Hello,

We make laser machines for sign shops, model makers and schools, and sell them through dealers. We need a new floor-standing CO2 laser cutter and engraver with an enclosed cabinet, about 300 a year.

It must work a field of 1,300 × 900 mm with a 100 W beam. Typical stock is acrylic and plywood from 3 mm up. Engravers also bring objects up to 180 mm high, and up to 50 kg may lie on the bed. Engraving should run at 1,000 mm/s across the machine. Strips up to 400 mm wide and longer than the field should be able to stick out at the back.

Our dealers stock one laser tube: glass, water cooled, 80 mm in diameter and 1,450 mm long. It must fit, and a dealer must be able to change it on site with hand tools.

The chiller, air pump and blower stand outside and take their power from the machine, which runs from a single 230 V, 16 A socket. Water comes by 8 mm hose and air by 6 mm tube. The blower has a 150 mm duct and moves 400 m³/h at 700 Pa. The chiller has an alarm contact, and the beam must not fire without cooling.

The machine should take no more than 2.1 × 1.6 m of floor with the lid shut, weigh under 400 kg empty, and roll on a level workshop floor. One person must be able to open the lid with no more than 100 N and let go of it when it is fully open.

The beam must stop whenever anything is opened that needs neither key nor tool. The workshops are dusty, and cutting makes smoke.

Regards

---

## What the email fixes

The field, the tube and the floor space settle the layout. The cabinet is 1,820 mm wide. The load cases are 50 kg anywhere on the bed, a stalled motor pulling on its belt, and a lid that somebody drops. At 300 a year, shapes should come from flat sheet and bar, without press tools or moulds; only the gantry beam needs a die.

## A still tube and a moving beam

| Choice | Taken | Alternative, and why it loses |
|---|---|---|
| What moves | Mirrors over a still sheet | A sheet moving 900 mm needs 2 × 900 = 1,800 mm of depth; 1,600 is allowed |
| Tube | Fixed across the upper rear | On the gantry it adds 3 kg, and water and high voltage must flex |
| Cross drive | Toothed belt | A 1.4 m screw with a 13 mm root whirls near 1,200 rpm; 1,000 mm/s on a 20 mm lead needs 3,000 |
| Bed lift | Four screws | With two, 490 N at a bed edge 0.5 m away gives 245 N·m, or 3.6 kN across each 34 mm nut |

The beam meets one mirror beside the tube, one on the gantry and one on the head, then a lens of 50.8 mm focus. The price is a path that varies by 1,300 + 900 = 2,200 mm over the field, so the spot changes a little from corner to corner.

## Speed across, stiffness along

The gantry is an aluminium extrusion, 70 × 40 mm, on two size 15 rails 1,490 mm apart. Its second moment is 262,000 mm⁴, so a 2 kg head at mid-span sags it by 20 × 1,490³ / (48 × 69,000 × 262,000) = 0.08 mm.

Both axes use a 3:1 belt reduction and a 24-tooth pulley, which gives 24 mm per motor turn.

- **X:** 0.9 × 1.2 N·m × 3 / 11.5 mm = 280 N near standstill. At 1,000 mm/s the motor turns at 2,500 rpm and keeps about a fifth, 56 N. The rotor, at about 0.3 kg·cm², acts like 0.00003 × (2π / 0.024)² = 2 kg on top of the 2 kg head, so 10 m/s² takes 40 N plus drag. That is close.
- **Y:** the same sum with 2 N·m gives 470 N. A 12 mm cross shaft drives a belt on each side. At full force its far end lags by about 0.3 mm; at 5 m/s² it lags by a few hundredths.

When a stalled X motor pulls round the idler, both strands there carry 280 N, which makes 560 N. The bracket of the overhung drive pulley is sized for the same load: it is 5 mm steel, and its stress is estimated at 140 MPa and still has to be tested. Polyurethane buffers end both travels, and the rails run on 10 mm while these give.

## Lifting 50 kg level

Four Tr16 × 4 screws turn together on one belt. The bed is estimated at 23 kg, so the lift is 73 × 9.81 = 716 N. At 30% efficiency and 2:1 the motor needs 716 × 4 / (2π × 0.3 × 2) = 760 N·mm; its holding torque is 3 N·m. The thread's slope is 0.09, below normal friction of bronze on steel, so the bed stays put without a brake.

The bed travels 200 mm. At the bottom, the focus lies 210 mm above it. For 3 mm sheet at the top, the lens tube slides down about 7 mm.

## Smoke, and stock that sticks out

The work lies on three roofed ducts with holes in their slopes. They lead to a manifold at the rear of the bed, and a flexible 150 mm hose follows the bed. All holes together measure 62 cm². At 400 m³/h the air passes them at 18 m/s and takes about 600 Pa, by estimate.

The ducts stand 340 mm apart. Acrylic of 3 mm, simply supported, sags 5 × 35 × 0.34⁴ / (384 × 6.75) = 0.9 mm between them.

A slot 68 mm high runs across the rear. A water hose crosses part of it, which leaves 880 mm free for long stock. A cut return wire would carry the tube's full voltage, so that wire keeps out of the slot: it runs inside the tube's compartment, under the guarded cover, drops beside the water hose to just above the right bay's roof, and rises behind the right top door, which has a switch too, to the meter in the console.

## A lid for one hand

The lid weighs about 15 kg, because its skin is only 1 mm thick. Lifting it takes 147 N × 0.5 / 0.91 m = 81 N at the handle. The two 200 N gas springs lie almost flat when it is shut and add 8 N. At 65° they have a lever of 224 mm and give 90 N·m against about 35 N·m of weight, so it stays up.

Below about 25° the springs no longer hold it. Steeper springs would help there, but the gantry passes beneath them.

## Keeping the beam in

The lid, tube cover, two top doors, front panel and front strip each have a switch. These lie in series with the chiller's contact and a flow switch in the tube's return. The other doors have key locks.

Doors stand on two pins and lift off. The three large ones have long pins that reach a second hole, so they lean out 4° and stay when unlatched.

## Materials and processes

| Pieces | Material | Process | What it asks of the shape |
|---|---|---|---|
| Cabinet, doors, lid, ducts | Steel DC01, 1 to 2 mm | Laser, brake, weld, powder coat | Reliefs at bends; threads masked |
| Base, posts, bearers, bed bars | Steel S235 tube | Saw, weld | Square ends |
| Brackets, stands, carriage | Steel S235, mostly 3 mm | Laser, brake | Slots where something is set |
| Gantry beam | Aluminium 6063-T6 | Extrude, saw, drill | One constant section |
| Mirror mounts, head | Aluminium 6061-T6 | Mill, turn, anodise | Bores from few set-ups |
| Tube saddles, screw steadies | Acetal | Mill from plate | Flat outlines |
| Scrap tray, electrical plate | Galvanised DX51D | Laser, brake | No coating, no welds |
| Window | Acrylic, 4 mm | Laser | 2 mm free at each edge |

Rails, motors, screws, belts, optics, latches and electrics are bought, except for the interlock board.

## Cables and hoses

Mains distribution and control sit in the right bay, apart from the smoke; the laser's supply has its own box at the rear. Drag chains carry motor, switch, pointer and air lines to the gantry and head. The high-voltage lead stays on the frame.

## Building and servicing

The lower body is welded and coated as one. The lift, bed, Y rails, gantry with its two mirrors, and electrical plate go in from above or the side. The upper body then comes down on two pins, which set tube to rails, and eight screws hold it. Console, tube, first mirror, tube cover, doors and lid follow. Shims under the rails take up weld distortion.

To change the tube, the cover folds back onto the deck. Four screws free two caps, and the tube lifts out once its hoses and leads are off.

## Check against the brief

| Target | Verdict |
|---|---|
| Field 1,300 × 900 mm | Met: 1,308 × 908 between buffers |
| 100 W beam | To be measured at the work: the tube is rated 100 W, of which three mirrors and the lens take some |
| Objects 180 mm high | Met: 210 mm in focus. Anything too small to bridge the 320 mm between two ducts stands on a steel grid, 400 × 400 × 25 mm, which comes with the machine: 180 + 25 = 205 mm. Its 3 kg add 30 N to the lift. The bed homes upward and would drive grid or object into the nozzle, so the controller is set to home it only on command, and the manual must say to clear it first |
| 50 kg on the bed | Met for the lift: 716 N, or 746 N with the grid, against 1,500 N rated. Met for the bed's strength: all 490 N at the middle of its front bar give 490 × 1,260 / 4 / 3,670 = 42 MPa, against 235 |
| 1,000 mm/s | To be tested; at 10 m/s², 50 mm at each end goes on reversing, which leaves about 1,200 mm at full speed. If drag takes more than 56 − 40 = 16 N, acceleration must drop or the X motor grow |
| Sheet from 3 mm | To be tested: 0.9 mm sag |
| Strips 400 mm wide out at the back | Met: 880 mm free |
| Tube fits, changed with hand tools | Met: 1,450 mm under a 1,670 mm opening, and 80 mm in saddles bored 82.8 mm for tube and foam; a hex key frees the four cap screws |
| One 16 A socket | Not shown: 1,200 W is 5.2 A, which leaves 10 A, or 2,300 W, for the three outlets. What chiller, pump and blower draw, running and starting, must be asked of the buyer and added up |
| Water by 8 mm hose, air by 6 mm tube, alarm contact | Met: two 8 mm barbs, a 6 mm push-in fitting and an alarm socket at the rear |
| Blower, 400 m³/h at 700 Pa, 150 mm duct | Pressure to be tested: about 600 Pa. Duct met: a 148 mm spigot stands 40 mm out from the rear wall, because the 175 mm collar behind it would need an adapter |
| Floor 2.1 × 1.6 m | Met: about 1.85 × 1.45 m over buttons, handle and plug |
| Under 400 kg, rolling | To be weighed: 300 to 340 kg estimated. With 50 kg on board, three casters carry 130 kg each; they are rated 150 |
| Lid within 100 N, stays open | About 90 N, to be tested; stays open: met |
| Beam stops on opening or without cooling | Missed: the beam stops in function, but the chain has one relay, and one stuck contact leaves the beam on. The relay and all six guard switches must become two-channel safety types, and the relay must cut the laser supply's mains as well as its protection loop. The switches of lid and tube cover sense plain steel; what two-channel ones would sense, their room and the new circuit have to be worked out, and its safety level assessed |

Weak spots, and what must change:

- Missed: the rear slot is open, so this is not a sealed laser enclosure. Stray radiation must be measured and the space behind kept clear. Steel slats, clamped with a tool, must close the slot all round the strip, below it as well, and wholly when there is none; the exhaust then needs another air inlet. How the slats pass the water hose, and how an inlet for 400 m³/h keeps radiation in, have to be worked out. The slats must also keep hands off the high-voltage lead, which is insulated but rises within reach at the slot's right end.
- A lid let go below 25° lands with about 14 J and puts about 1 kN on each bumper, by estimate. The console's inner cheek, which helps to carry one of them, narrows to 19 mm and needs a drop test. Missed: the lid can crush fingers. Dampers that act only on closing must slow it, and their size and room have to be worked out.
- Workshop dust would settle on the electrics, so the electrical bay's fan draws through a 5 mm filter mat behind its guard's clip-off grille, which, like the left fan's, must come off only with a screwdriver, and the laser supply through a 10 mm mat on hook tape inside the rear door. Dealers must wash the mats, and cooling must be tested behind them.

Open points, not yet in the model that follows:

- Holding up release: slats and air inlet, lid dampers, safety relay and switches, fan grilles.
- To be packed loose with each machine: steel grid.

design.py (build123d, millimetres) builds the pieces and their assembly, and ends with product, the parts list, where each made piece names the folder of its shop programs. Part 1 of 5:

FILE: design.py
"""CO2 laser cutter, 1300 x 900 mm: folded steel cabinet, belt-driven gantry, screw-lifted bed, 100 W glass tube.

x runs along the rear face from the console side, y from the rear face to the front. Right and left are the operator's.
"""
import math
import re
from functools import cache

from build123d import *


PX, NX, PY, NY, PZ, NZ = (1, 0, 0), (-1, 0, 0), (0, 1, 0), (0, -1, 0), (0, 0, 1), (0, 0, -1)
RIGHT, LEFT = SIDES = (1, -1)  # the way inward, along x
HERE = Location()
CUT = Mode.SUBTRACT
CLEAR = {3: 3.4, 4: 4.5, 5: 5.5, 6: 6.6, 8: 9}  # clearance holes
CLINCH_HOLE = {3: 4.2, 4: 5.4, 5: 6.4}  # for hardened clinch nuts, which bear their screw's full load
PITCH = {3: 0.5, 4: 0.7, 5: 0.8, 6: 1, 8: 1.25}

# Sheet and tube
THIN, SKIN, WALL, BRACKET, STOUT, HEAVY, PLATE = 1, 1.5, 2, 3, 5, 6, 8
TUBE, BASE_HIGH = 40, 80
MITRE_GAP = 0.4  # between two flanges that are butt welded

# Cabinet
WIDTH, FRONT, TOP = 1820, 1370, 1050
SKIRT, FLOOR, SEAM = 105, 195, 775
BEVEL = 60
KNEE = FRONT - BEVEL
MID = 915  # middle of the chamber
OPENING, BAY = 230, 190  # edge of the lid opening, and wall of the electrical bay
PLINTH = WIDTH - 30
BASE_Y, CASTER_X, CASTER_HOLES = (230, 1140), (70, 1735), 64
CORNER, JAMB_Y, SILL = 32, (113, 1162), 218
RECESS, RECESS_Z, SLOT_Z = 50, (258, 690), (745, 813)
EXHAUST_D, EXHAUST_Z, COLLAR_LONG = 175, 378, 60
HOSE_D, SPIGOT_D, SPIGOT_LONG = 150, 148, 40  # for 150 mm flexible duct
SOCKET_X, SOCKET_Z, SOCKET_DEEP = (42, 216), (320, 573), 30
INLET_HOLE, COUPLER = (32.6, 24.8), (28, 20)  # IEC 60320 C20 and C19
FAN_X, FAN_Z, FAN_HOLES = (133, 1708), 670, 105
FILTER_D, DOOR_FILTER = 113, (220, 85, 10)
STILE_X, STILE_TOP = 1645, 744
INLAY_STEPS = [(STILE_X, 315), (1683, 327), (1683, 666), (1776, 699), (1776, SEAM)]
TUBE_BOX, TROUGH_Y, TROUGH_Z, COVER_END = 240, 210, 833, 75
DECK_DROP, BODY_FLANGE, CAP_Y = 55, 45, 1290
BLANK_Y, BLANK_Z, BLANK_SIZE = 118, 914, (170, 180)
CONTROL_Y, CONTROL_Z, CONTROL_SLOT, CONTROL_DEEP = 1260, (975, 935, 895, 855), (198, 66), 12
PORT_Y, PORT_Z, PORT_THREAD, PORT_LONG = (1272, 1240, 1208), 695, 22, 20
USB_MOUTH, RJ45_MOUTH = (12.5, 5.1), (11.9, 10.5)  # USB type A, and IEC 60603-7 with room for its latch
CLEAT_Y, CLEAT_Z, CLEAT_WIDE = (157, 697, 1237), (115, 208), 14
SEAM_X, SEAM_Y, PILOT_Y, PILOT_D, PILOT_SEAT = 33, (180, 450, 800, 1150), (410, 1180), 6, 6.5
VENT_WIDE, VENT_PITCH = 3, 8  # no finger passes
SUPPLY_BOX_X, SUPPLY_BOX_Y, SUPPLY_BOX_Z = (280, 735), 275, (300, 650)

# Console and its shroud
CONSOLE_X, CONSOLE_TOP, COLUMN_Y, SHROUD_Y, SHROUD_X = 28, 1093, 1390, 1403, 198
COLUMN_FOOT = SKIRT - 10
CONSOLE_LINE = [(1002, TOP + 1), (1018, CONSOLE_TOP), (1315, CONSOLE_TOP), (1345, 1073), (COLUMN_Y, 892), (COLUMN_Y, COLUMN_FOOT)]
SHROUD_Z = (865, 940)
CHEEK_FLANGE, DECK_SCREW_INSET, DECK_SCREW_PITCH = 35, 15, 70
KEYPAD_AT, KEYPAD_HOLE, METER_AT, METER_HOLE = (127, 1198), (142, 104), (154, 1068), (66, 64)

# Doors: width, height
DOOR_DEEP, DOOR_GAP, PIN_DEEP, STOP_LAP = 20, 2, 11, 17
SIDE_DOOR, TOP_DOOR, REAR_DOOR, HATCH = (1045, 551), (810, 175), (405, 297), (353, 153)
FRONT_PANEL, FRONT_STRIP = (1366, 482), (1366, 153)
STRIP_Z, JAMB_TOP = 690, 835
SLIDE_INSET, FLUSH_INSET = 28, 45
SLIDE_HOLE, FLUSH_HOLE, PULL_HOLE = (21, 35), (90, 22), (98, 34)
BOLT_THROW, SPINDLE_X, SPINDLE_D = 9, -30, 8
DOOR_PIN, LONG_PIN = (5, 13, 5.2, 3, 8), (5, 13, 6, 4, 30)  # diameters of spigot, collar, root and tip; length
KEEPER_HOLE, KEEPER_DROP = 9, SILL - FLOOR  # a long pin meets it once its door leans 4 degrees
SWITCH_HOLE, SWITCH_DROP, SWITCH_X, SWITCH_Z = (26, 12), 20, 252, (645, 725)

# Lid and tube cover
LID_Y, HINGE_RISE, HINGE_LEAF, LID_ANGLE, LID_EDGE, LIP_Z = 478, 6, 5, 65, 15, 846
WINDOW, WINDOW_Y, WINDOW_R, GLAZING = (1190, 636), 893, 75, 4
LID_RAIL_WIDE, LID_HINGE_PITCH, COVER_HINGE_PITCH, HINGE_HOLES = 62, 538, 645, (30, 14)
HANDLE_SPAN, HANDLE_Z, PULL_PITCH, PULL_Z = 120, 872, 930, 883
STRUT_X, STRUT_LID, STRUT_DECK, STRUT_EYE = 254, (700, 1025), (961, 1010), 20
RAIL_POCKET, RAIL_POCKET_Y, BUMPER_X, BUMPER_Y, BUMPER_D, BUMPER_HIGH = (30, 14), 1193, 16, 1250, 20, 10
LEDGE_LONG = 110
COVER_ANGLE = 183.35  # where its corner lies on the deck

# Axes: 4 mm lie between each edge of the 1300 x 900 field and its buffers, and the rail runs on by OVERRUN while they give
X_RAIL_LONG, Y_RAIL_LONG, OVERRUN, Z_TRAVEL = 1390, 990, 10, 200
Y_MID, HEAD_X, HEAD_Y, BED_TOP = 854, 1310, 1060, 690
RAIL, RAIL_PITCH, BLOCK_LONG, BLOCK_WIDE, BLOCK_HIGH, BLOCK_HOLES = 15, 60, 61.4, 34, 28, 26  # size 15 profile rail
BLOCK_BODY, BLOCK_THREAD = 40, 5
X_TRAVEL, Y_TRAVEL = (long - BLOCK_LONG - 2 * OVERRUN for long in (X_RAIL_LONG, Y_RAIL_LONG))
SENSOR_FACE, SENSOR_GAP, SENSOR_HIGH, HOME = 26, 2, 18, 3  # the switches reach 4 mm on steel, and trip 3 mm before a buffer
LID_GAP = 5  # the lid's switch reaches 8 mm, and stays clear while the bumpers give under a dropped lid
MOTOR, MOTOR_HOLES, MOTOR_PILOT, MOTOR_SHAFT, MOTOR_SOCKET = 57, 47.14, 38.1, 8, 35  # NEMA 23
MOTOR_LONG = {"X": 56, "Y": 76, "Z": 112}
BELT_WIDE, BELT_BACK, CLAMP_JAW, REDUCTION_SPAN = 15, 1.3, 2.6, 75.3  # HTD 3M; the span of a 276 mm belt
MOTOR_TEETH, WHEEL_TEETH, DRIVE_TEETH = 20, 60, 24
DRIVE_R = DRIVE_TEETH * 3 / (2 * math.pi) - 0.38
# Two buffers at each stop, 160 N/mm together: at top speed and peak force X presses them in by 7 mm, Y by 5
BUFFER_D, BUFFER_LONG, BUFFER_PITCH, BUFFER_Z, STOP_SIZE = 10, 15, 13, 21, 25

# Y axis
BEARER_X, BEARER_Y, SEAT_THICK = BAY - TUBE / 2, (210, 1337), 6
BEARER_TOP = SEAM + TUBE
Y_RAIL_Z = BEARER_TOP + SEAT_THICK
Y_BLOCK_BACK = 50  # behind the nozzle
SHAFT_D, SHAFT_Y, PILLOW_HIGH, PILLOW_HOLES, HANGER_X = 12, 250, 19, 56, 860
SHAFT_Z, SHAFT_END = BEARER_TOP + PILLOW_HIGH, 88
Y_BELT_X, Y_WHEEL_X, Y_IDLER_Y, Y_MOTOR_X, Y_MOTOR_Z = 130, 106, 1304, 84, 812
Y_MOTOR_Y = SHAFT_Y + math.sqrt(REDUCTION_SPAN**2 - (SHAFT_Z - Y_MOTOR_Z) ** 2)
Y_CHAIN_X, Y_SENSOR_Y = 83, round(Y_MID - Y_TRAVEL / 2 - Y_BLOCK_BACK - BLOCK_BODY / 2 + HOME)

# Gantry and X axis; y is counted from the nozzle
END_PLATE_Z = Y_RAIL_Z + BLOCK_HIGH
GANTRY_Z, GANTRY_X, GANTRY_Y, GANTRY_HIGH = END_PLATE_Z + PLATE, 190, (-100, -30), 40
X_RAIL_Y, X_RAIL_Z = -48, GANTRY_Z + GANTRY_HIGH
CARRIAGE_Z = X_RAIL_Z + BLOCK_HIGH + BRACKET
X_BELT_Z = CARRIAGE_Z + CLAMP_JAW + BELT_BACK + DRIVE_R
X_PULLEY_X, X_IDLER_X, X_BRACKET_Y, X_WHEEL_Y, X_CHAIN_Y = 170, 1640, -82, -70, -88
FORK_BACK, FORK_TIP, FORK_HALF, FORK_WIDE, FORK_HOLE, TENSION_GAP = 25, 9, 13, 20, 5.2, 8

# Bed and Z axis
BED_X, BED_Y, MANIFOLD_DEEP, MANIFOLD_HIGH = 245, (310, 1320), 90, 90
DUCT_PITCH, DUCT_WIDE, DUCT_HIGH = 340, 80, 55
HOOD_X, HOOD_WIDE, HOOD_DEEP, HOOD_HIGH = MID + DUCT_PITCH, 220, 170, 60
TRAY_X, TRAY_Y, TRAY_Z, RUNNER_Y = 250, (412, 1340), (255, 285), (520, 1170)
LIFT_X, LIFT_Y, LIFT_LEAD, NUT_PLATE, NUT_LONG, NUT_HOLES = 220, (440, 1220), 4, 6, 34, 35
NUT_Z = BED_TOP - TUBE - NUT_PLATE
NUT_TOP, NUT_PLATE_LONG, COLLAR = BED_TOP - TUBE + Z_TRAVEL / 2, 100, 8
JOURNAL_D, FLAG = 10, 30  # the journals lie under the 11.5 root of a Tr16x4
STEADY_Z, STEADY_HIGH, STEADY_NOSE, STEADY_BORE = NUT_TOP + COLLAR + 1, 16, 16, JOURNAL_D + 0.2
Z_BELT_Z, Z_BELT_BACK, LIFT_TEETH, Z_MOTOR_TEETH = 224, 1.7, 28, 14  # HTD 5M
Z_MOTOR_Y, Z_MOTOR_Z, ROLLER_D, ROLLER_X, ROLLER_Y = 370, 250, 30, 32, 425

# Optics
BEAM_Z, LASER_Y, MIRROR_X = 955, 120, 1710
LASER_X, LASER_LONG, LASER_D, SADDLE_X = 140, 1450, 80, (500, 1230)
MIRROR_BLOCK, MIRROR_LEG, MIRROR_GAP, BEAM_BORE = 44, 30, 4, 16
MIRROR_PLATE, MIRROR_LIP, SPRING_FITTED = (52, 42, 10), 1.5, 7
MIRROR_SCREWS, ADJUSTERS, PULL_SCREWS = [(24, 13), (24, -14)], [(19, 15), (19, -15), (-20, 0)], [(0, 16.5), (0, -16.5)]
SLEEVE_Z, LOCK_Z, LENS_Z, NOZZLE_Z, AIR_Z, TIP_Z = (-MIRROR_LEG, -72), -62, -103, -116, -124, -150  # under the beam
LENS_D, LENS_THICK, FOCAL_LENGTH = 20, 2, 50.8
STAND_WEB, STAND_WIDE, STAND_SET = -6, 44, 4  # slots shift each mirror by STAND_SET either way, along its beam and in height
POINTER_TILT, POINTER_Z, POINTER_REACH, HOLDER, HOLDER_BORE = 45, -96, 14, 16, 12.2

# Electrical plate
PANEL_X, PANEL_Y, PANEL_Z = 175, (290, 1090), (240, 740)
BOARD_SIZE, BOARD_HOLES, BOARD_THICK, STANDOFF = (100, 60), (90, 50), 1.6, 10


# ---------------------------------------------------------------- places

def at(x, y, z, up=PZ, along=None):
    """A place whose z points along up. On an upright face its y points to the sky."""
    along = along or (PX if abs(up[2]) > 0.99 else Vector(PZ).cross(Vector(up)))
    return Plane((x, y, z), x_dir=along, z_dir=up).location


def outer(side, d):
    """x at d inside the cabinet's side."""
    return d if side == RIGHT else WIDTH - d


def inner(side, x):
    """x on the right, or its mirror image about the middle of the chamber."""
    return x if side == RIGHT else 2 * MID - x


def grid(dx, dy=0, z=0):
    """Two or four places about the origin."""
    return [Pos(x, y, z) for x in sorted({-dx / 2, dx / 2}) for y in sorted({-dy / 2, dy / 2})]


def each(places, spots):
    return [p * s for p in places for s in spots]


def local(place, places):
    return [place.inverse() * p for p in places]


def about(middle, size):
    return middle - size / 2, middle + size / 2


FLIP = Rot(180, 0, 0)
INWARD = {RIGHT: PX, LEFT: NX}
OUTWARD = {RIGHT: NX, LEFT: PX}


# ---------------------------------------------------------------- features

def on_x(x, points):
    return [(x, y, z) for y, z in points]


def on_y(y, points):
    return [(x, y, z) for x, z in points]


def on_z(z, points):
    return [(x, y, z) for x, y in points]


def rect(x, y, z):
    """A rectangle: one coordinate is a number, the two others are spans."""
    (a0, a1), (b0, b1) = (v for v in (x, y, z) if isinstance(v, tuple))
    corners = [(a0, b0), (a1, b0), (a1, b1), (a0, b1)]
    return on_x(x, corners) if not isinstance(x, tuple) else on_y(y, corners) if not isinstance(y, tuple) else on_z(z, corners)


def sketch(points, r=0):
    face = Face(Wire.make_polygon(points))
    return face.fillet_2d(r, face.vertices()) if r else face


def pad(points, way, depth, r=0, mode=Mode.ADD):
    """Extrudes an outline, its corners rounded to r."""
    extrude(sketch(points, r), amount=depth, dir=way, mode=mode)


def block(x, y, z, r=0, mode=Mode.ADD):
    """Extrudes a rectangle through the span z."""
    pad(rect(x, y, min(z)), PZ, abs(z[1] - z[0]), r, mode)


def boss(d, z0, z1, places=(HERE,), mode=Mode.ADD):
    """A round from z0 to z1 at each place."""
    with Locations(*each(places, [Pos(0, 0, (z0 + z1) / 2)])):
        Cylinder(d / 2, abs(z1 - z0), mode=mode)


def drill(d, depth, places=(HERE,), start=0):
    """A hole under each place, from start to depth."""
    boss(d, -start, -depth, places, CUT)


def tap(m, depth, places, pitch=None):
    """A blind thread, its core drilled three pitches deeper."""
    pitch = pitch or PITCH[m]
    drill(m, depth, places)
    drill(m - pitch, depth + 3 * pitch, places)


def window(size, depth, places, r=2):
    """A rounded rectangle cut under each place."""
    with BuildSketch(*[Plane(p) for p in places]) as shape:
        RectangleRounded(*size, r)
    extrude(shape.sketch, amount=-depth, mode=CUT)


def slot(long, wide, depth, places):
    with BuildSketch(*[Plane(p) for p in places]) as shape:
        SlotOverall(long, wide)
    extrude(shape.sketch, amount=-depth, mode=CUT)


def hexagon(flats, z0, z1, mode=Mode.ADD):
    with BuildSketch(Plane.XY.offset(z0)) as shape:
        RegularPolygon(flats / 2, 6, major_radius=False)
    extrude(shape.sketch, amount=z1 - z0, mode=mode)


def turn(profile, mode=Mode.ADD):
    """Revolves a profile of (diameter, z) about z."""
    revolve(sketch([(d / 2, 0, z) for d, z in profile]), Axis.Z, mode=mode)


def box_tube(w, h, wall, long):
    """Rectangular tube along z."""
    block(about(0, w), about(0, h), (0, long), 2 * wall)
    block(about(0, w - 2 * wall), about(0, h - 2 * wall), (0, long), wall, CUT)


def ring_of(points):
    return list(zip(points, points[1:] + points[:1]))


def normal_of(points):
    return sum(((a - points[0]).cross(b - points[0]) for a, b in ring_of(points)), Vector()).normalized()


def span_on(a, way, p, q):
    """Where p-q lies along the line through a, if it lies on it."""
    if (p - a).cross(way).length + (q - a).cross(way).length < 1e-4:
        return sorted(((p - a).dot(way), (q - a).dot(way)))


def shared_edge(wall, other):
    """The stretch of edge that two walls share, as the first runs round, and whether the other runs the same way."""
    for a, b in ring_of(wall):
        way = (b - a).normalized()
        for p, q in ring_of(other):
            if (span := span_on(a, way, p, q)) and (hi := min(span[1], (b - a).length)) - (lo := max(span[0], 0)) > 1:
                return a + way * lo, a + way * hi, (q - p).dot(way) > 0


def set_back(wall, a, b, depth, t):
    """What a wall gives up along a-b for a bend, with a relief where the bend ends inside the wall."""
    normal, way = normal_of(wall), (b - a).normalized()
    inward, strips, ends = normal.cross(way), [], []
    corners = [q for (p, q), (_, r) in ring_of(ring_of(wall)) if (q - p).cross(r - q).dot(normal) > 1e-6]
    for end, out in ((a, -way), (b, way)):
        free = any((end - c).length < 1e-4 for c in corners)
        ends.append(end + out * 4 * depth * free)
        if not free:
            strips.append([end + out * u + inward * v for u, v in ((0, -300), (t, -300), (t, depth + t), (0, depth + t))])
    return [sketch(s) for s in [*strips, [ends[0] - inward, ends[1] - inward, ends[1] + inward * depth, ends[0] + inward * depth]]]


def fold(t, out, *outlines, welded=False):
    """Sheet metal from the sharp outlines of one of its two skins. The first faces out; each later one is a flange on the
    first wall that it shares an edge with, bent at an inside radius of t. Other shared edges stay open corners, but for welded mitres."""
    walls = [[Vector(p) for p in o] for o in outlines]
    if normal_of(walls[0]).dot(Vector(out)) < 0:
        walls[0].reverse()
    strips, bends = [[] for _ in walls], []
    for i, wall in enumerate(walls):
        met = [(j, edge) for j in range(i) if (edge := shared_edge(walls[j], wall))]
        if met and met[0][1][2]:
            wall.reverse()
        for j, (a, b, _) in met:
            n0, n1 = normal_of(walls[j]), normal_of(wall)
            convex, angle = n1.cross(a - b).dot(n0) < 0, n0.get_angle(n1)
            depth = (2 * t if convex else t) * math.tan(math.radians(angle / 2))
            if j == met[0][0]:
                bends.append((j, i, a, b, depth, angle, n0 * (-2 * t if convex else t), n0.cross(n1)))
            else:
                depth = max(depth, MITRE_GAP / 2 if welded else t)
            strips[j] += set_back(walls[j], a, b, depth, t)
            strips[i] += set_back(wall, b, a, depth, t)
    faces = [sketch(w).cut(*s).faces()[0] if s else sketch(w) for w, s in zip(walls, strips)]
    for face, wall in zip(faces, walls):
        extrude(face, amount=t, dir=-normal_of(wall))
    for j, i, a, b, depth, angle, centre, axis in bends:
        way, lo, hi = (b - a).normalized(), 0, (b - a).length
        for k, hand in ((i, -1), (j, 1)):
            root = a + normal_of(walls[k]).cross(way) * hand * depth
            spans = [s for e in faces[k].edges() if (s := span_on(root, way, e @ 0, e @ 1))]
            lo, hi = max(lo, min(s[0] for s in spans)), min(hi, max(s[1] for s in spans))
        p, q, thick = root + way * lo, root + way * hi, normal_of(walls[j]) * t
        revolve(sketch([p, q, q - thick, p - thick]), Axis(root + centre, axis), angle)


def run(line, x=None, y=None, z=None):
    """The walls of a folded section: its line of corners, drawn through the span given."""
    place, (lo, hi) = (on_x, x) if x else (on_y, y) if y else (on_z, z)
    return [place(lo, [a, b]) + place(hi, [b, a]) for a, b in zip(line, line[1:])]


def pan(x, y, z):
    """The walls of a pan: its bottom at z[0], four flanges to z[1]."""
    return [rect(x, y, z[0]), *(rect(v, y, z) for v in x), *(rect(x, v, z) for v in y)]


def moved(place, walls):
    return [[tuple((place * Pos(p)).position) for p in wall] for wall in walls]


# ---------------------------------------------------------------- where things sit

CASTERS = [Pos(x, y, SKIRT) for y in BASE_Y for x in CASTER_X]
POSTS = [Pos(inner(s, BEARER_X), y, FLOOR - WALL) for s in SIDES for y in BASE_Y]
CASTER_SCREWS = each(grid(CASTER_HOLES, CASTER_HOLES, -3), [FLIP])
FANS = [at(x, 0, FAN_Z, NY) for x in FAN_X]
FAN_SCREWS = grid(FAN_HOLES, FAN_HOLES, 3)
SOCKET, INLET, ALARM_PORT = (at(x, SOCKET_DEEP, z, NY) for x, z in ((134, 488), (122, 420), (164, 426)))
SOCKET_SCREWS = grid(140, 0, 3)
BARBS = [at(x, SOCKET_DEEP, 380, NY) for x in (108, 140, 172)]  # water in, water out, air
EARTH_STUD, MAINS_PLUG = at(55, 0, 289, NY), Pos(128, -22, 186)
CONTROLS = [at(CONTROL_DEEP, CONTROL_Y, z, NX) for z in CONTROL_Z]
PORTS = [at(0, y, PORT_Z, NX) for y in PORT_Y]
BLANK = at(0, BLANK_Y, BLANK_Z, NX)
BLANK_SCREWS = [*grid(BLANK_SIZE[0] - 14, 0, SKIN), *grid(0, BLANK_SIZE[1] - 14, SKIN)]
INLAY_STUDS = [at(x, FRONT, z, NY) for x, z in ((1696, 325), (1696, 600), (1789, 720))]
BODY_SCREWS = {s: [at(outer(s, SEAM_X), y, SEAM - WALL, NZ) for y in SEAM_Y] for s in SIDES}
PILOTS = [at(outer(LEFT, SEAM_X), y, SEAM, PZ, PY) for y in PILOT_Y]  # on the mirrors' side
CLEATS = [at(SKIN, y, 0, NX) for y in CLEAT_Y]
CLEAT_SCREWS = [Pos(0, z, SKIN) for z in CLEAT_Z]
JAMB_FACE = FRONT - DOOR_DEEP
COLUMN_SCREWS = [at(OPENING - 25, JAMB_FACE - WALL, z, NY) for z in (290, 520, 800)]
DECK_SCREWS = [at(OPENING - DECK_SCREW_INSET, y, TOP - SKIN, NZ) for y in about(BUMPER_Y, DECK_SCREW_PITCH)]
SHROUD_SCREWS = [at(40, KNEE - SKIN, z, NY) for z in (260, 460, 640)]
KEYPAD, METER = Pos(*KEYPAD_AT, CONSOLE_TOP), Pos(*METER_AT, CONSOLE_TOP)
LIGHT = at(MID, LID_Y - DOOR_GAP - WALL, TOP - 13, NY)
LIGHT_SCREWS = grid(950, 0, 2)

# Doors: each stands on two pins and is held at the top by its latches
SIDE_DOORS = [at(outer(s, 0), sum(JAMB_Y) / 2, SILL + DOOR_GAP, OUTWARD[s]) for s in SIDES]
TOP_DOORS = [at(outer(s, 0), 790, 825, OUTWARD[s]) for s in SIDES]
REAR_DOOR_AT, HATCH_AT = at(514, RECESS, 326, NY), at(MID, RECESS, 508, NY)
FRONT_PANEL_AT, FRONT_STRIP_AT = at(MID, FRONT, FLOOR + DOOR_GAP, PY), at(MID, FRONT, STRIP_Z, PY)


def top_latches(door, inset, pitch=0):
    return each([Pos(0, door[1] - inset)], grid(pitch))


def end_latches(door, high):
    return [Pos(s * (door[0] / 2 - SLIDE_INSET), high) * Rot(0, 0, -90 * s) for s in SIDES]


def door_pins(door):
    inset = 60 if door == SIDE_DOOR else 32  # a side door's pins pass the floor clear of the base beams
    return [at(s * (door[0] / 2 - inset), 0, -PIN_DEEP, NY) for s in SIDES]


def strikes(door, latches):
    """Above each latch, and under each pin."""
    return [*(Pos(p.position.X, door[1] + DOOR_GAP) for p in latches), *(Pos(p.position.X, -DOOR_GAP) * Rot(0, 0, 180) for p in door_pins(door))]


def cams(latches):
    """On each latch's spindle, pointing up whichever way its lock lies."""
    return [Pos((p * SPINDLE).position) * FLIP for p in latches]


TURNED, SPINDLE = Rot(0, 0, 180), Pos(SPINDLE_X, 0, -DOOR_DEEP - WALL)
SIDE_LATCHES = [p * turned for p, turned in zip(top_latches(SIDE_DOOR, FLUSH_INSET, 690), (HERE, TURNED))]
TOP_LATCHES = top_latches(TOP_DOOR, SLIDE_INSET, 560)
REAR_LATCHES, HATCH_LATCHES = each(top_latches(REAR_DOOR, FLUSH_INSET), [TURNED]), top_latches(HATCH, FLUSH_INSET)
PANEL_LATCHES, STRIP_LATCHES = end_latches(FRONT_PANEL, 380), end_latches(FRONT_STRIP, 104)
DOORS = {"right door": (SIDE_DOORS[0], SIDE_DOOR), "left door": (SIDE_DOORS[1], SIDE_DOOR), "right top door": (TOP_DOORS[0], TOP_DOOR),
         "left top door": (TOP_DOORS[1], TOP_DOOR), "rear door": (REAR_DOOR_AT, REAR_DOOR), "hatch": (HATCH_AT, HATCH),
         "front panel": (FRONT_PANEL_AT, FRONT_PANEL), "front strip": (FRONT_STRIP_AT, FRONT_STRIP)}
PINS = {name: each([place], door_pins(size)) for name, (place, size) in DOORS.items()}
HEAVY_DOORS = ["right door", "left door", "front panel"]  # their long pins hold them up when they are unlatched
LIGHT_DOORS = [name for name in DOORS if name not in HEAVY_DOORS]
KEEPERS = [Pos(p.position.X, p.position.Y, FLOOR - KEEPER_DROP) for p in PINS["front panel"]]
FLUSH_LATCHES = each(SIDE_DOORS, SIDE_LATCHES) + each([REAR_DOOR_AT], REAR_LATCHES) + each([HATCH_AT], HATCH_LATCHES)
SLIDE_LATCHES = each(TOP_DOORS, TOP_LATCHES) + each([FRONT_PANEL_AT], PANEL_LATCHES) + each([FRONT_STRIP_AT], STRIP_LATCHES)
FLUSH_CAMS = each(SIDE_DOORS, cams(SIDE_LATCHES)) + each([REAR_DOOR_AT], cams(REAR_LATCHES)) + each([HATCH_AT], cams(HATCH_LATCHES))
SWITCH_STRIKES, SWITCH_SEAT = each(TOP_DOORS, [Pos(0, TOP_DOOR[1] + DOOR_GAP)]), Pos(0, -SWITCH_DROP, -DOOR_DEEP)
DOOR_SWITCHES = each(SWITCH_STRIKES, [SWITCH_SEAT]) + [at(SWITCH_X, JAMB_FACE, z, PY, PZ) for z in SWITCH_Z]
STRIP_LUGS = [Pos(p.position - (0, 0, DOOR_GAP + HEAVY)) * Rot(0, 0, 90 - 90 * s) for s, p in zip(SIDES, PINS["front strip"])]

# Lid: its pieces are drawn shut, and LID swings them open
HINGE_Z = TOP + HINGE_RISE
LID = Pos(0, LID_Y, HINGE_Z) * Rot(LID_ANGLE, 0, 0) * Pos(0, -LID_Y, -HINGE_Z)
LID_X = (OPENING + DOOR_GAP, inner(LEFT, OPENING + DOOR_GAP))
LID_RAIL_X, LID_RAIL_Y, LID_RAIL_Z = LID_X[0] + 4 + LID_RAIL_WIDE / 2, (518, 1268), TOP - LID_EDGE
LID_HINGES = [Pos(MID + k * LID_HINGE_PITCH, LID_Y, HINGE_Z) for k in (-1, 0, 1)]
COVER_X = (COVER_END + DOOR_GAP, WIDTH - COVER_END - DOOR_GAP)
COVER_HINGES = [Pos(WIDTH / 2 + k * COVER_HINGE_PITCH, TROUGH_Y - 1, HINGE_Z) * Rot(0, 0, 180) for k in (-1, 0, 1)]
LEAF_SCREWS, FIXED_SCREWS = (each([Pos(0, s * HINGE_HOLES[1], HINGE_LEAF - HINGE_RISE)], grid(HINGE_HOLES[0])) for s in (1, -1))
HANDLE = at(MID, FRONT, HANDLE_Z, PY)
HANDLE_SCREWS = each(grid(HANDLE_SPAN, 0, -THIN - BRACKET), [FLIP])
PULLS = [at(x, 0, PULL_Z, NY) for x in about(WIDTH / 2, PULL_PITCH)]
LONG_RETAINERS = [Pos(MID, y + s * LID_RAIL_WIDE / 2, LID_RAIL_Z) * Rot(0, 0, 90 - 90 * s) for y, s in zip(LID_RAIL_Y, SIDES)]
SHORT_RETAINERS = [Pos(inner(s, LID_RAIL_X + LID_RAIL_WIDE / 2), WINDOW_Y, LID_RAIL_Z) * Rot(0, 0, -90 * s) for s in SIDES]
LONG_RETAINER_SCREWS = [at(x, -11, -THIN, NZ) for x in (-540, -180, 180, 540)]
SHORT_RETAINER_SCREWS = [at(x, -11, -THIN, NZ) for x in (-270, 0, 270)]
LEDGES = [Pos(inner(s, OPENING), BUMPER_Y, LID_RAIL_Z - BUMPER_HIGH) * Rot(0, 0, 90 - 90 * s) for s in SIDES]
STRUT_TOPS = [(LID * Pos(inner(s, STRUT_X), *STRUT_LID)).position for s in SIDES]
STRUT_FEET = [Vector(inner(s, STRUT_X), *STRUT_DECK) for s in SIDES]
STRUT_WAY, STRUT_LONG = (STRUT_FEET[0] - STRUT_TOPS[0]).normalized(), (STRUT_FEET[0] - STRUT_TOPS[0]).length
STRUTS = [at(*p, tuple(STRUT_WAY), PX) for p in STRUT_TOPS]
STRUT_PINS = [at(*(p + Vector(s * STRUT_EYE / 2, 0, 0)), INWARD[s]) for ends in (STRUT_TOPS, STRUT_FEET) for s, p in zip(SIDES, ends)]

# Y axis
Y_RAILS = [at(inner(s, BEARER_X), Y_MID - Y_BLOCK_BACK, Y_RAIL_Z, PZ, PY) for s in SIDES]
Y_BLOCKS = [at(inner(s, BEARER_X), HEAD_Y - Y_BLOCK_BACK, Y_RAIL_Z, PZ, PY) for s in SIDES]


def rail_holes(long):
    count = int((long - 20) // RAIL_PITCH + 1) | 1
    count -= 2 * ((count - 1) * RAIL_PITCH > long - 20)
    return [Pos((k - count // 2) * RAIL_PITCH, 0, RAIL - 5.3) for k in range(count)]


def stop_span(long):
    """Between the faces of a rail's two stops."""
    return long + 2 * (BUFFER_LONG - OVERRUN)


def end_stops(long):
    return [turned * Pos(stop_span(long) / 2, 0) for turned in (TURNED, HERE)]


BUFFERS = [at(0, y, BUFFER_Z, NX) for y in about(0, BUFFER_PITCH)]
STOP_SCREWS = [Pos(12, y, STOUT) for y in about(0, BUFFER_PITCH)]
Y_STOPS = each(Y_RAILS, end_stops(Y_RAIL_LONG))
Y_RAIL_SCREWS, X_RAIL_SCREWS = rail_holes(Y_RAIL_LONG)[::2], rail_holes(X_RAIL_LONG)[::2]
PILLOWS = [*(at(inner(s, BEARER_X), SHAFT_Y, SHAFT_Z, INWARD[s]) for s in SIDES), at(HANGER_X, SHAFT_Y, SHAFT_Z, PX, NY)]
PILLOW_SCREWS = [at(x, 5 - PILLOW_HIGH, 0, PY) for x in about(0, PILLOW_HOLES)]
SHAFTS = [at(inner(s, SHAFT_END), SHAFT_Y, SHAFT_Z, INWARD[s]) for s in SIDES]
Y_PULLEYS = [at(inner(s, Y_BELT_X), SHAFT_Y, SHAFT_Z, INWARD[s]) for s in SIDES]
Y_WHEEL = at(Y_WHEEL_X, SHAFT_Y, SHAFT_Z, NX)
Y_MOTOR = at(Y_MOTOR_X, Y_MOTOR_Y, Y_MOTOR_Z, PX)
Y_PINION = at(Y_WHEEL_X, Y_MOTOR_Y, Y_MOTOR_Z, NX)
MOTOR_SCREWS = grid(MOTOR_HOLES, MOTOR_HOLES, BRACKET)
Y_MOTOR_FEET = each([Pos(Y_MOTOR_X + 19, Y_MOTOR_Y, SEAM + BRACKET)], grid(0, 44))
Y_IDLERS = [at(inner(s, Y_BELT_X), Y_IDLER_Y, SHAFT_Z, PX, PY) for s in SIDES]
Y_CLAMP_Y = (-76, -40)
Y_CLAMPS = [at(inner(s, Y_BELT_X), HEAD_Y + y, END_PLATE_Z, NZ, PY) for s in SIDES for y in Y_CLAMP_Y]
CLAMP_SCREWS = grid(0, 26, 8)

# Switches. Each faces steel that slides past it or lies down on a stop of its own; slots set the gap on the welded cabinet
REACH = SENSOR_FACE + SENSOR_GAP
Y_SENSOR = at(BEARER_X + BLOCK_WIDE / 2 + REACH, Y_SENSOR_Y, Y_RAIL_Z, PZ, NX)
Z_FLAG = at(BAY + 2 * WALL, LIFT_Y[0] + NUT_PLATE_LONG / 2 + BRACKET, NUT_Z + NUT_PLATE, NY)
Z_SENSOR = at(BAY + WALL, Z_FLAG.position.Y + REACH, NUT_TOP - HOME, PX, NY)
LID_SENSOR = at(OPENING, 1150, LID_RAIL_Z - LID_GAP - SENSOR_FACE, PX, PZ)
COVER_SENSOR = Pos(COVER_X[0] - REACH, 15, TROUGH_Z)
SENSOR_SCREWS = grid(0, 10.5, SENSOR_HIGH)

# Gantry
GANTRY = Pos(0, HEAD_Y, 0)
X_RAIL = Pos(MID, HEAD_Y + X_RAIL_Y, X_RAIL_Z)
X_BLOCK = Pos(HEAD_X, HEAD_Y + X_RAIL_Y, X_RAIL_Z)
X_STOPS = each([X_RAIL], end_stops(X_RAIL_LONG))
BEAM_SCREW_Y = (X_RAIL_Y, -85)
BEAM_SCREWS = [at(inner(s, x), HEAD_Y + y, END_PLATE_Z, NZ) for s in SIDES for x in (GANTRY_X + 22, GANTRY_X + 57) for y in BEAM_SCREW_Y]
Y_BLOCK_SCREWS = each(Y_BLOCKS, grid(BLOCK_HOLES, BLOCK_HOLES, BLOCK_HIGH + PLATE))
X_BLOCK_SCREWS = each([X_BLOCK], grid(BLOCK_HOLES, BLOCK_HOLES, BLOCK_HIGH + BRACKET))
X_MOTOR = at(X_PULLEY_X - REDUCTION_SPAN, HEAD_Y + X_BRACKET_Y - STOUT, X_BELT_Z, PY, NZ)
X_PINION = at(X_PULLEY_X - REDUCTION_SPAN, HEAD_Y + X_WHEEL_Y, X_BELT_Z, PY, NZ)
X_PULLEY = at(X_PULLEY_X, HEAD_Y + X_BRACKET_Y, X_BELT_Z, PY)
X_BRACKET_FEET = [Pos(x, HEAD_Y + X_BRACKET_Y - 20, GANTRY_Z + STOUT) for x in (97, 175)]
X_IDLER = at(X_IDLER_X, HEAD_Y + X_RAIL_Y, X_BELT_Z, PY, PX)
X_POST_X = X_IDLER_X + FORK_BACK + TENSION_GAP + 5
X_POST_FEET = each([Pos(X_POST_X + 20, HEAD_Y + X_RAIL_Y, GANTRY_Z + BRACKET)], grid(0, 20))
X_CLAMPS = each([Pos(HEAD_X, HEAD_Y + X_RAIL_Y, CARRIAGE_Z)], grid(72))
X_SENSOR = at(round(MID - X_TRAVEL / 2 - BLOCK_BODY / 2 + HOME), HEAD_Y + X_RAIL_Y - BLOCK_WIDE / 2 - REACH, X_RAIL_Z, PZ, PY)
IDLERS = [*Y_IDLERS, X_IDLER]
TENSIONERS = [p * at(FORK_BACK + gap, 0, 0, PX) for p, gap in zip(IDLERS, (TENSION_GAP, TENSION_GAP, TENSION_GAP + 5))]
CHAIN_D, CHAIN_BEND, X_CHAIN_RISE, CHAIN_BODIES = 18, 195, 70, ["frame", "gantry", "gantry", "head"]
X_CHAIN_ENDS = [Pos(MID, HEAD_Y + X_CHAIN_Y, X_RAIL_Z), Pos(HEAD_X, HEAD_Y + X_CHAIN_Y, X_RAIL_Z + X_CHAIN_RISE)]
Y_CHAIN_ENDS = [at(Y_CHAIN_X, Y_MID - 20, SEAM, PZ, PY), at(Y_CHAIN_X, HEAD_Y - 20, GANTRY_Z, PZ, PY)]
X_CHAIN_SCREWS, Y_CHAIN_SCREWS = (each(ends, [Pos(0, 0, 2)]) for ends in (X_CHAIN_ENDS, Y_CHAIN_ENDS))

# Mirrors: the beam comes in from local +x, meets the mirror at the origin and leaves along local -z
MIRRORS = [at(MIRROR_X, LASER_Y, BEAM_Z, NY, NX), at(MIRROR_X, HEAD_Y, BEAM_Z, PX, NY), Pos(HEAD_X, HEAD_Y, BEAM_Z)]
HEAD = MIRRORS[2]
SLOPE = Rot(0, -45, 0)
MIRROR_FACES = each(MIRRORS, [SLOPE])
PLATE_BACK = MIRROR_PLATE[2] - MIRROR_LIP
STAND_SCREWS = [at(x, -MIRROR_BLOCK / 2, z, NY) for x, z in MIRROR_SCREWS]
HEAD_SCREWS = [at(x, MIRROR_BLOCK / 2, z, PY) for x, z in MIRROR_SCREWS]
STAND_HIGH = (BEAM_Z - TROUGH_Z, BEAM_Z - GANTRY_Z)
STAND_FEET = [[at(-24, high - BRACKET, z, NY) for z in about(0, 26)] for high in STAND_HIGH]
HEIGHT_SCREWS = [at(STAND_WEB, 48, z, NX, PY) for z in about(0, 22)]
# The pointer rides on the lens tube; its ray passes the nozzle's cone and meets the beam at the focus
FOCUS_Z = LENS_Z - LENS_THICK / 2 - FOCAL_LENGTH
POINTER_X = (FOCUS_Z - POINTER_Z) * math.tan(math.radians(POINTER_TILT)) + POINTER_REACH / math.cos(math.radians(POINTER_TILT))
POINTER_PIVOT = Pos(POINTER_X, 0, POINTER_Z) * Rot(0, -POINTER_TILT, 0)
POINTER_SEAT, PIVOT_SCREW = Pos(-POINTER_REACH, 0, HOLDER / 2), at(0, HOLDER / 2, 0, PY)
POINTER = POINTER_PIVOT * POINTER_SEAT
LASER = at(LASER_X, LASER_Y, BEAM_Z, PX)
SADDLES = [at(x, LASER_Y, BEAM_Z, PX) for x in SADDLE_X]
SADDLE_THICK, SADDLE_WIDE, SADDLE_DROP, LINER = 20, 120, 75, 2
CAP_EAR, CAP_THREAD = 13, 14
CAP_SCREWS = [at(x, CAP_EAR, 0, PY) for x in about(0, 107)]
SADDLE_SCREWS = [at(x, -62, SADDLE_THICK / 2 + BRACKET) for x in about(0, 70)]
SADDLE_FEET = [at(x, TROUGH_Z + BRACKET - BEAM_Z, 32, PY) for x in about(0, 96)]
TROUGH_SCREWS = each(SADDLES, SADDLE_FEET) + each(MIRRORS[:1], STAND_FEET[0])

# Z axis
LIFTS = [Pos(inner(s, LIFT_X), y, 0) * Rot(0, 0, 90 - 90 * s) for s in SIDES for y in LIFT_Y]
HOUSING_D, HOUSING_Z = (54, 36, 26, 22), (4, 5, 12)  # flange, hub, seat and way; shoulder, foot and top
HOUSING_SCREWS = [Rot(0, 0, a) * Pos(22.5, 0, HOUSING_Z[1]) for a in (0, 120, 240)]
NUT_SCREWS = each(grid(0, NUT_HOLES, -8), [FLIP])
STEADY_SCREWS = [at(STEADY_NOSE, y, STEADY_HIGH / 2, PX) for y in about(0, 28)]
STEADY_PLACES = each(LIFTS, each([Pos(0, 0, STEADY_Z)], STEADY_SCREWS))
HOUSING_PLACES = each(LIFTS, each([Pos(0, 0, FLOOR)], HOUSING_SCREWS))
STOP_COLLARS = each(LIFTS, [Pos(0, 0, NUT_Z - NUT_LONG - Z_TRAVEL / 2 - COLLAR), Pos(0, 0, NUT_TOP)])
Z_MOTOR = at(MID, Z_MOTOR_Y, Z_MOTOR_Z, NZ, NX)
Z_MOTOR_FEET = each([Pos(MID, Z_MOTOR_Y, FLOOR + BRACKET)], grid(122, 40))
ROLLERS = [Pos(x, ROLLER_Y, FLOOR) for x in about(MID, 2 * ROLLER_X)]
ROLLER_SCREWS = [Pos(0, y, PLATE) for y in (32, 62)]
DUCTS = [Pos(MID + k * DUCT_PITCH, BED_Y[0] + MANIFOLD_DEEP, BED_TOP) for k in (-1, 0, 1)]
DUCT_LONG = BED_Y[1] - TUBE - BED_Y[0] - MANIFOLD_DEEP
BED_INSIDE = (BED_X + TUBE, inner(LEFT, BED_X + TUBE))
HOOD_Y = (BED_Y[0] - HOOD_DEEP, BED_Y[0])
OUTLET = at(HOOD_X, sum(HOOD_Y) / 2, BED_TOP - HOOD_HIGH, NZ)
EXHAUST = at(MID, RECESS + SKIN, EXHAUST_Z, PY)
SPIGOT = EXHAUST * Pos(0, 0, COLLAR_LONG + SKIN)
BLOWER_SPIGOT = at(MID, RECESS, EXHAUST_Z, NY)


def on_panel(y, z):
    return at(PANEL_X, y, z, NX)


# Electrics: place, and screws through the flanges
CONTROLLER, CONTROLLER_SCREWS = on_panel(960, 665), grid(186, 90, 2)
BOARD, BOARD_SCREWS = on_panel(760, 660), grid(*BOARD_HOLES)
BOARD_PLUGS = {name: (14 * k - 30, y) for y, row in ((-23, ("24V", "FAN R", "FAN L", "LIGHT", "POINTER")), (23, ("LID", "FLOW", "CHILLER", "LASER", "DSP"))) for k, name in enumerate(row)}
DOOR_PLUGS = ("TOP R", "TOP L", "PANEL", "STRIP")
BOARD_PLUGS.update({name: (-40, 13 - 9 * k) for k, name in enumerate(DOOR_PLUGS)})
DRIVERS, DRIVER_SCREWS = [on_panel(y, 480) for y in (1020, 940, 860)], grid(0, 112, 2)
LOGIC_SUPPLY, LOGIC_SCREWS = on_panel(660, 480), grid(143, 60, 2)
MOTOR_SUPPLY, MOTOR_SUPPLY_SCREWS = on_panel(900, 315), grid(229, 80, 2)
DIN_RAIL, DIN_SCREWS = on_panel(470, 315), grid(280, 0, 1)
BREAKER, CONTACTOR, TERMINALS = (DIN_RAIL * Pos(x, 0, 7.5) for x in (100, 35, -65))
WIRE_DUCTS, WIRE_DUCT_SCREWS = [on_panel(sum(PANEL_Y) / 2, z) for z in (398, 567)], grid(700, 0, 1.5)
PANEL_SCREWS = [at(BAY - WALL, y, z, NX) for y in (PANEL_Y[0] - 14, PANEL_Y[1] + 14) for z in (PANEL_Z[0] + 40, PANEL_Z[1] - 40)]
LASER_SUPPLY, LASER_SUPPLY_SCREWS = Pos(505, 165, SUPPLY_BOX_Z[0] + WALL), grid(220, 187, 2)
FLOW_SWITCH, FLOW_SCREWS = Pos(95, 170, FLOOR), grid(44, 0, 3)

# Ways for cables and hoses
BAY_WALL_WAY = at(208, 131, 450, (158, 36, 0))
SUPPLY_BOX_WAY = (140, 450)
NIPPLES, ELECTRODES = (36, LASER_LONG - 36), (90, LASER_LONG - 90)
REAR_WAY, WATER_WAY, MOTOR_WAY, CHAIN_WAY, FRONT_WAY = SHELF_WAYS = [(85, 90), (LASER_X + NIPPLES[0], LASER_Y), (70, 420), (Y_CHAIN_X, 780), (50, 1224)]
RETURN_WAY = (LASER_X + NIPPLES[1], 50)
TROUGH_WAYS = [WATER_WAY, RETURN_WAY, REAR_WAY, (LASER_X + ELECTRODES[0], 40)]
DECK_WAY, HV_WAY, BEAM_WAY, SWITCH_WAY, LIGHT_WAY = (METER_AT[0], 1123), (710, 227), (MID - 55, -82), (Y_SENSOR_Y, 757), (LID_Y - 10, TOP - 36)
LEFT_WAY = (inner(LEFT, REAR_WAY[0]), REAR_WAY[1])
DOOR_WAY, BRACKET_WAY = (1288, 685), at(Y_CHAIN_X, HEAD_Y + X_BRACKET_Y, 890, PY)
SMALL_WAY, WAY, BIG_WAY = 25, 40, 50  # each is lined by a bushing
SHELF_BUSHINGS, TROUGH_BUSHINGS = [Pos(*way, SEAM) for way in (*SHELF_WAYS, LEFT_WAY)], [Pos(*way, TROUGH_Z) for way in TROUGH_WAYS]
BOX_BUSHINGS = [Pos(*HV_WAY, SUPPLY_BOX_Z[1]), at(SUPPLY_BOX_X[0] - WALL, *SUPPLY_BOX_WAY, NX)]
DECK_BUSHING, LIGHT_BUSHING = Pos(*DECK_WAY, TOP), at(OPENING, *LIGHT_WAY, PX)
SWITCH_BUSHINGS = [at(BAY, *way, NX) for way in (SWITCH_WAY, DOOR_WAY)]
# The right fan blows room air into the electrical bay, and it leaves by the floor; the laser supply draws through its door
FLOOR_VENTS = [Pos(x, 950 + VENT_PITCH * k, FLOOR) for x in (55, 115) for k in range(15)]
BOX_VENTS = [at(0, y, SUPPLY_BOX_Z[0] + 16 + VENT_PITCH * k, NX) for y in (100, 160, 220) for k in range(11)]

# Earth tabs on every part of the casing that covers mains or high voltage
BODY_TABS = [at(110, 150, TROUGH_Z - WALL, NZ), at(130, TROUGH_Y, 1020, NY), at(110, 1080, TOP - SKIN, NZ)]
COVER_TAB, CONSOLE_TAB = at(130, 150, TOP - WALL, NZ), at(100, DECK_WAY[1], CONSOLE_TOP - SKIN, NZ)
BOX_TAB, DOOR_TABS = at(SUPPLY_BOX_X[0], 110, 520, PX), [at(SKIN, 160, 270, PX), at(350, RECESS + SKIN, 560, PY)]

# ---------------------------------------------------------------- welded frame

def make_base_beam():
    with BuildPart() as p:
        box_tube(TUBE, BASE_HIGH, WALL, PLINTH - WALL - SKIN)
    return p.part


def make_base_tie():
    with BuildPart() as p:
        box_tube(TUBE, BASE_HIGH, WALL, BASE_Y[1] - BASE_Y[0] - TUBE)
    return p.part


def make_caster_pad():
    with BuildPart() as p:
        block(about(0, 86), about(0, 86), (0, PLATE), 6)
        drill(6, 20, CASTER_SCREWS)
    return p.part


def make_post():
    with BuildPart() as p:
        box_tube(TUBE, TUBE, WALL, SEAM - FLOOR)
    return p.part


BEARERS = [at(inner(s, BEARER_X), BEARER_Y[0], SEAM + TUBE / 2, PY) for s in SIDES]
BEARER_HOLES = local(BEARERS[0], each(PILLOWS[:1], PILLOW_SCREWS))
SEAT_WIDE, SEAT_HOLES = 25, [Pos(p.position.X, 0) for p in Y_RAIL_SCREWS]


def make_bearer():
    with BuildPart() as p:
        box_tube(TUBE, TUBE, BRACKET, BEARER_Y[1] - BEARER_Y[0])
        drill(CLEAR[6], 12, BEARER_HOLES)
    return p.part


def make_pillow_strip():
    """Welded inside the bearer, it gives a pillow block's screws their thread."""
    with BuildPart() as p:
        block(about(0, 2 * (SHAFT_Y - BEARER_Y[0])), about(0, SEAT_WIDE), (-HEAVY, 0))
        drill(6, HEAVY, grid(PILLOW_HOLES))
    return p.part


def make_rail_seat():
    with BuildPart() as p:
        block(about(0, stop_span(Y_RAIL_LONG)), about(0, SEAT_WIDE), (-SEAT_THICK, 0))
        drill(4, SEAT_THICK, SEAT_HOLES)
    return p.part


def make_y_stop():
    """Welded to the bearer and to the end of the rail seat; it carries two buffers."""
    with BuildPart() as p:
        block((0, PLATE), about(0, STOP_SIZE), (-SEAT_THICK, BUFFER_Z + BUFFER_D / 2))
        drill(4, PLATE, BUFFERS)
    return p.part


IDLER_POSTS = [at(inner(s, BEARER_X), BEARER_Y[1] + HEAVY * (s == RIGHT), SEAM, NY if s == RIGHT else PY) for s in SIDES]


def make_idler_post():
    """Closes the bearer's front end and takes the tension screw of a Y belt."""
    x, z = Y_BELT_X - BEARER_X, SHAFT_Z - SEAM
    with BuildPart() as p:
        pad(on_z(0, [(TUBE / 2, 2), (TUBE / 2, TUBE), (-TUBE / 2, z + 12), (x - 14, z + 12), (x - 14, z - 14), (-TUBE / 2, 2)]), PZ, HEAVY, 3)
        drill(CLEAR[5], HEAVY, [Pos(x, z, HEAVY)])
    return p.part


# ---------------------------------------------------------------- lower body

def make_floor():
    with BuildPart() as p:
        pad(on_z(FLOOR, [(4, SKIN), (PLINTH, SKIN), (PLINTH, 0), (WIDTH, 0), (WIDTH, FRONT), (OPENING, FRONT), (OPENING, JAMB_FACE), (BAY, JAMB_FACE),
                         (BAY, KNEE - SKIN), (4, KNEE - SKIN), (SKIN, KNEE - 4), (SKIN, 4)]), NZ, WALL)
        window((TUBE + 1, TUBE + 1), WALL, each(POSTS, [Pos(0, 0, WALL)]))
        drill(CLINCH_HOLE[4], 10, HOUSING_PLACES + each([FLOW_SWITCH], FLOW_SCREWS))
        drill(CLINCH_HOLE[5], 12, Z_MOTOR_FEET + each(ROLLERS, ROLLER_SCREWS))
        boss(CLEAR[6], 0, 10, PINS["front panel"], CUT)
        boss(KEEPER_HOLE, 0, LONG_PIN[-1], PINS["right door"] + PINS["left door"], CUT)
        slot(50, VENT_WIDE, WALL, FLOOR_VENTS)
        for y in CLEAT_Y:
            block((0, SKIN + BRACKET), about(y, CLEAT_WIDE + 0.4), (FLOOR - WALL, FLOOR), mode=CUT)
    return p.part


def make_cleat():
    """Its wing is welded under the floor's edge; the right skirt is screwed to it above and below."""
    a, low, high, under = CLEAT_WIDE / 2, CLEAT_Z[0] - 6, CLEAT_Z[1] + 6, FLOOR - WALL
    tip = a + 40
    with BuildPart() as p:
        fold(BRACKET, PZ, on_z(0, [(-a, low), (a, low), (a, under - 28), (tip, under - 28), (tip, under), (a, under), (a, high), (-a, high)]),
             rect((a + BRACKET, tip), under, (0, -36)))
        drill(5, SKIN + BRACKET, CLEAT_SCREWS)
    return p.part


def make_keeper():
    """Takes the tip of a long pin of the front panel, as the floor takes those of the side doors."""
    with BuildPart() as p:
        block(about(0, 30), (-11, PIN_DEEP - WALL), (-WALL, 0))
        drill(KEEPER_HOLE, WALL)
    return p.part


def make_plinth():
    with BuildPart() as p:
        fold(WALL, PY, *run([(OPENING, FRONT), (PLINTH, FRONT), (PLINTH, SKIN)], z=(SKIRT, FLOOR - WALL)))
    return p.part


def jamb_flange(side, y):
    return rect((outer(side, 0), outer(side, DOOR_DEEP)), y, (SILL, SEAM))


def rear_post(side, foot, wrap):
    x = outer(side, 0)
    with BuildPart() as p:
        fold(SKIN, OUTWARD[side], rect(x, (0, JAMB_Y[0]), (foot, SEAM)), rect((x, wrap), 0, (foot, SEAM)), jamb_flange(side, JAMB_Y[0]))
    return p.part


def make_right_rear_post():
    return rear_post(RIGHT, SKIRT, CORNER)


def make_left_rear_post():
    return rear_post(LEFT, FLOOR, PLINTH)


def make_right_front_post():
    with BuildPart() as p:
        fold(SKIN, NX, rect(0, (JAMB_Y[1], KNEE), (SKIRT, SEAM)), rect((0, BAY), KNEE, (SKIRT, SEAM)), jamb_flange(RIGHT, JAMB_Y[1]))
        drill(PORT_THREAD + 0.5, SKIN, PORTS)
        drill(CLEAR[5], SKIN, SHROUD_SCREWS + each(CLEATS[2:], CLEAT_SCREWS))
        slot(20, 9, SKIN, [at(0, CONTROL_Y - 5, 318, NX, PZ)])
    return p.part


def make_left_front_post():
    with BuildPart() as p:
        fold(SKIN, PX, rect(WIDTH, (JAMB_Y[1], FRONT), (FLOOR, SEAM)), on_y(FRONT, [(WIDTH, SEAM), (WIDTH, FLOOR), (STILE_X, FLOOR), *INLAY_STEPS]),
             jamb_flange(LEFT, JAMB_Y[1]))
        boss(4, 0, SKIN, INLAY_STUDS, CUT)
    return p.part


def sill(side, foot, pins, screws=()):
    with BuildPart() as p:
        fold(SKIN, OUTWARD[side], *run([(outer(side, 0), foot), (outer(side, 0), SILL), (outer(side, DOOR_DEEP), SILL)], y=JAMB_Y))
        boss(CLEAR[6], 0, 10, pins, CUT)
        if screws:
            drill(CLEAR[5], SKIN, screws)
    return p.part


def make_right_sill():
    return sill(RIGHT, SKIRT, PINS["right door"], each(CLEATS[:2], CLEAT_SCREWS))


def make_left_sill():
    return sill(LEFT, FLOOR, PINS["left door"])


CHAMBER_X = (OPENING, inner(LEFT, OPENING))


def make_rear_sill():
    with BuildPart() as p:
        fold(SKIN, NY, rect((CORNER, PLINTH), 0, (SKIRT, RECESS_Z[0])), rect(CHAMBER_X, (0, RECESS), RECESS_Z[0]))
    return p.part


def pier(side, edge, fan):
    fold(SKIN, NY, *run([(edge, 0), (inner(side, OPENING), 0), (inner(side, OPENING), RECESS)], z=(RECESS_Z[0], SEAM)))
    with BuildSketch(Plane(fan)) as mouth:  # its rim and cross back the filter mat
        Circle(FILTER_D / 2 - 4)
        Rectangle(FILTER_D, 4, mode=CUT)
        Rectangle(4, FILTER_D, mode=CUT)
    extrude(mouth.sketch, amount=-SKIN, mode=CUT)
    drill(CLEAR[4], 6, each([fan], FAN_SCREWS))


def make_right_pier():
    with BuildPart() as p:
        pier(RIGHT, CORNER, FANS[0])
        pad(rect(SOCKET_X, 0, SOCKET_Z), PY, SKIN, 2, CUT)
        drill(CLEAR[5], SKIN, [EARTH_STUD])
    return p.part


def make_left_pier():
    with BuildPart() as p:
        pier(LEFT, PLINTH, FANS[1])
    return p.part


def make_lintel():
    with BuildPart() as p:
        fold(SKIN, NZ, *run([(RECESS, RECESS_Z[1]), (0, RECESS_Z[1]), (0, SLOT_Z[0]), (RECESS, SLOT_Z[0])], x=CHAMBER_X))
    return p.part


def doorway(place, door):
    window((door[0] + 2 * DOOR_GAP, door[1] + 2 * DOOR_GAP), SKIN, [place * Pos(0, door[1] / 2)])


def make_rear_wall():
    with BuildPart() as p:
        pad(rect((CHAMBER_X[0] - 8, CHAMBER_X[1] + 8), RECESS, (RECESS_Z[0] - 8, RECESS_Z[1] + 8)), PY, SKIN)
        doorway(REAR_DOOR_AT, REAR_DOOR)
        doorway(HATCH_AT, HATCH)
        drill(SPIGOT_D - 2 * SKIN, SKIN, [BLOWER_SPIGOT])
    return p.part


def make_exhaust_collar():
    with BuildPart() as p:
        turn([(EXHAUST_D, 0), (EXHAUST_D + 2 * SKIN, 0), (EXHAUST_D + 2 * SKIN, COLLAR_LONG), (EXHAUST_D, COLLAR_LONG)])
    return p.part


def make_reducer():
    """Closes the collar round the hose's spigot, so that all the blower's air comes through the bed."""
    with BuildPart() as p:
        block(about(0, EXHAUST_D + 9), about(0, EXHAUST_D + 9), (0, SKIN), 70)
        boss(SPIGOT_D - 2 * SKIN, 0, SKIN, mode=CUT)
    return p.part


def make_socket_pan():
    x, z = (SOCKET_X[0] - SKIN, SOCKET_X[1] + SKIN), (SOCKET_Z[0] - SKIN, SOCKET_Z[1] + SKIN)
    with BuildPart() as p:
        fold(SKIN, PY, *moved(Rot(90, 0, 0), pan(x, z, (-SOCKET_DEEP - SKIN, -SKIN))))
        window((122, 52), SKIN, [SOCKET])
        drill(CLINCH_HOLE[3], 6, each([SOCKET], SOCKET_SCREWS))
        window(INLET_HOLE, SKIN, [INLET])
        drill(16.5, SKIN, [ALARM_PORT])
        drill(12.5, SKIN, BARBS)
    return p.part


def sensor_slots(place):
    slot(7, CLEAR[3], SENSOR_HIGH + WALL, each([place], SENSOR_SCREWS))


def bay_wall(side, top_edge, *tabs):
    x = inner(side, BAY)
    fold(WALL, OUTWARD[side], on_x(x, [(BEARER_Y[0], SEAM + 20), (BEARER_Y[0], FLOOR), (JAMB_FACE - 4, FLOOR), (JAMB_FACE - 4, SEAM + 20), *top_edge]),
         *run([(x, BEARER_Y[0]), (inner(side, OPENING - 4), RECESS + 2)], z=(FLOOR, SEAM + 20)), *tabs)
    drill(CLINCH_HOLE[5], 50, STEADY_PLACES[:4] if side == RIGHT else STEADY_PLACES[4:])
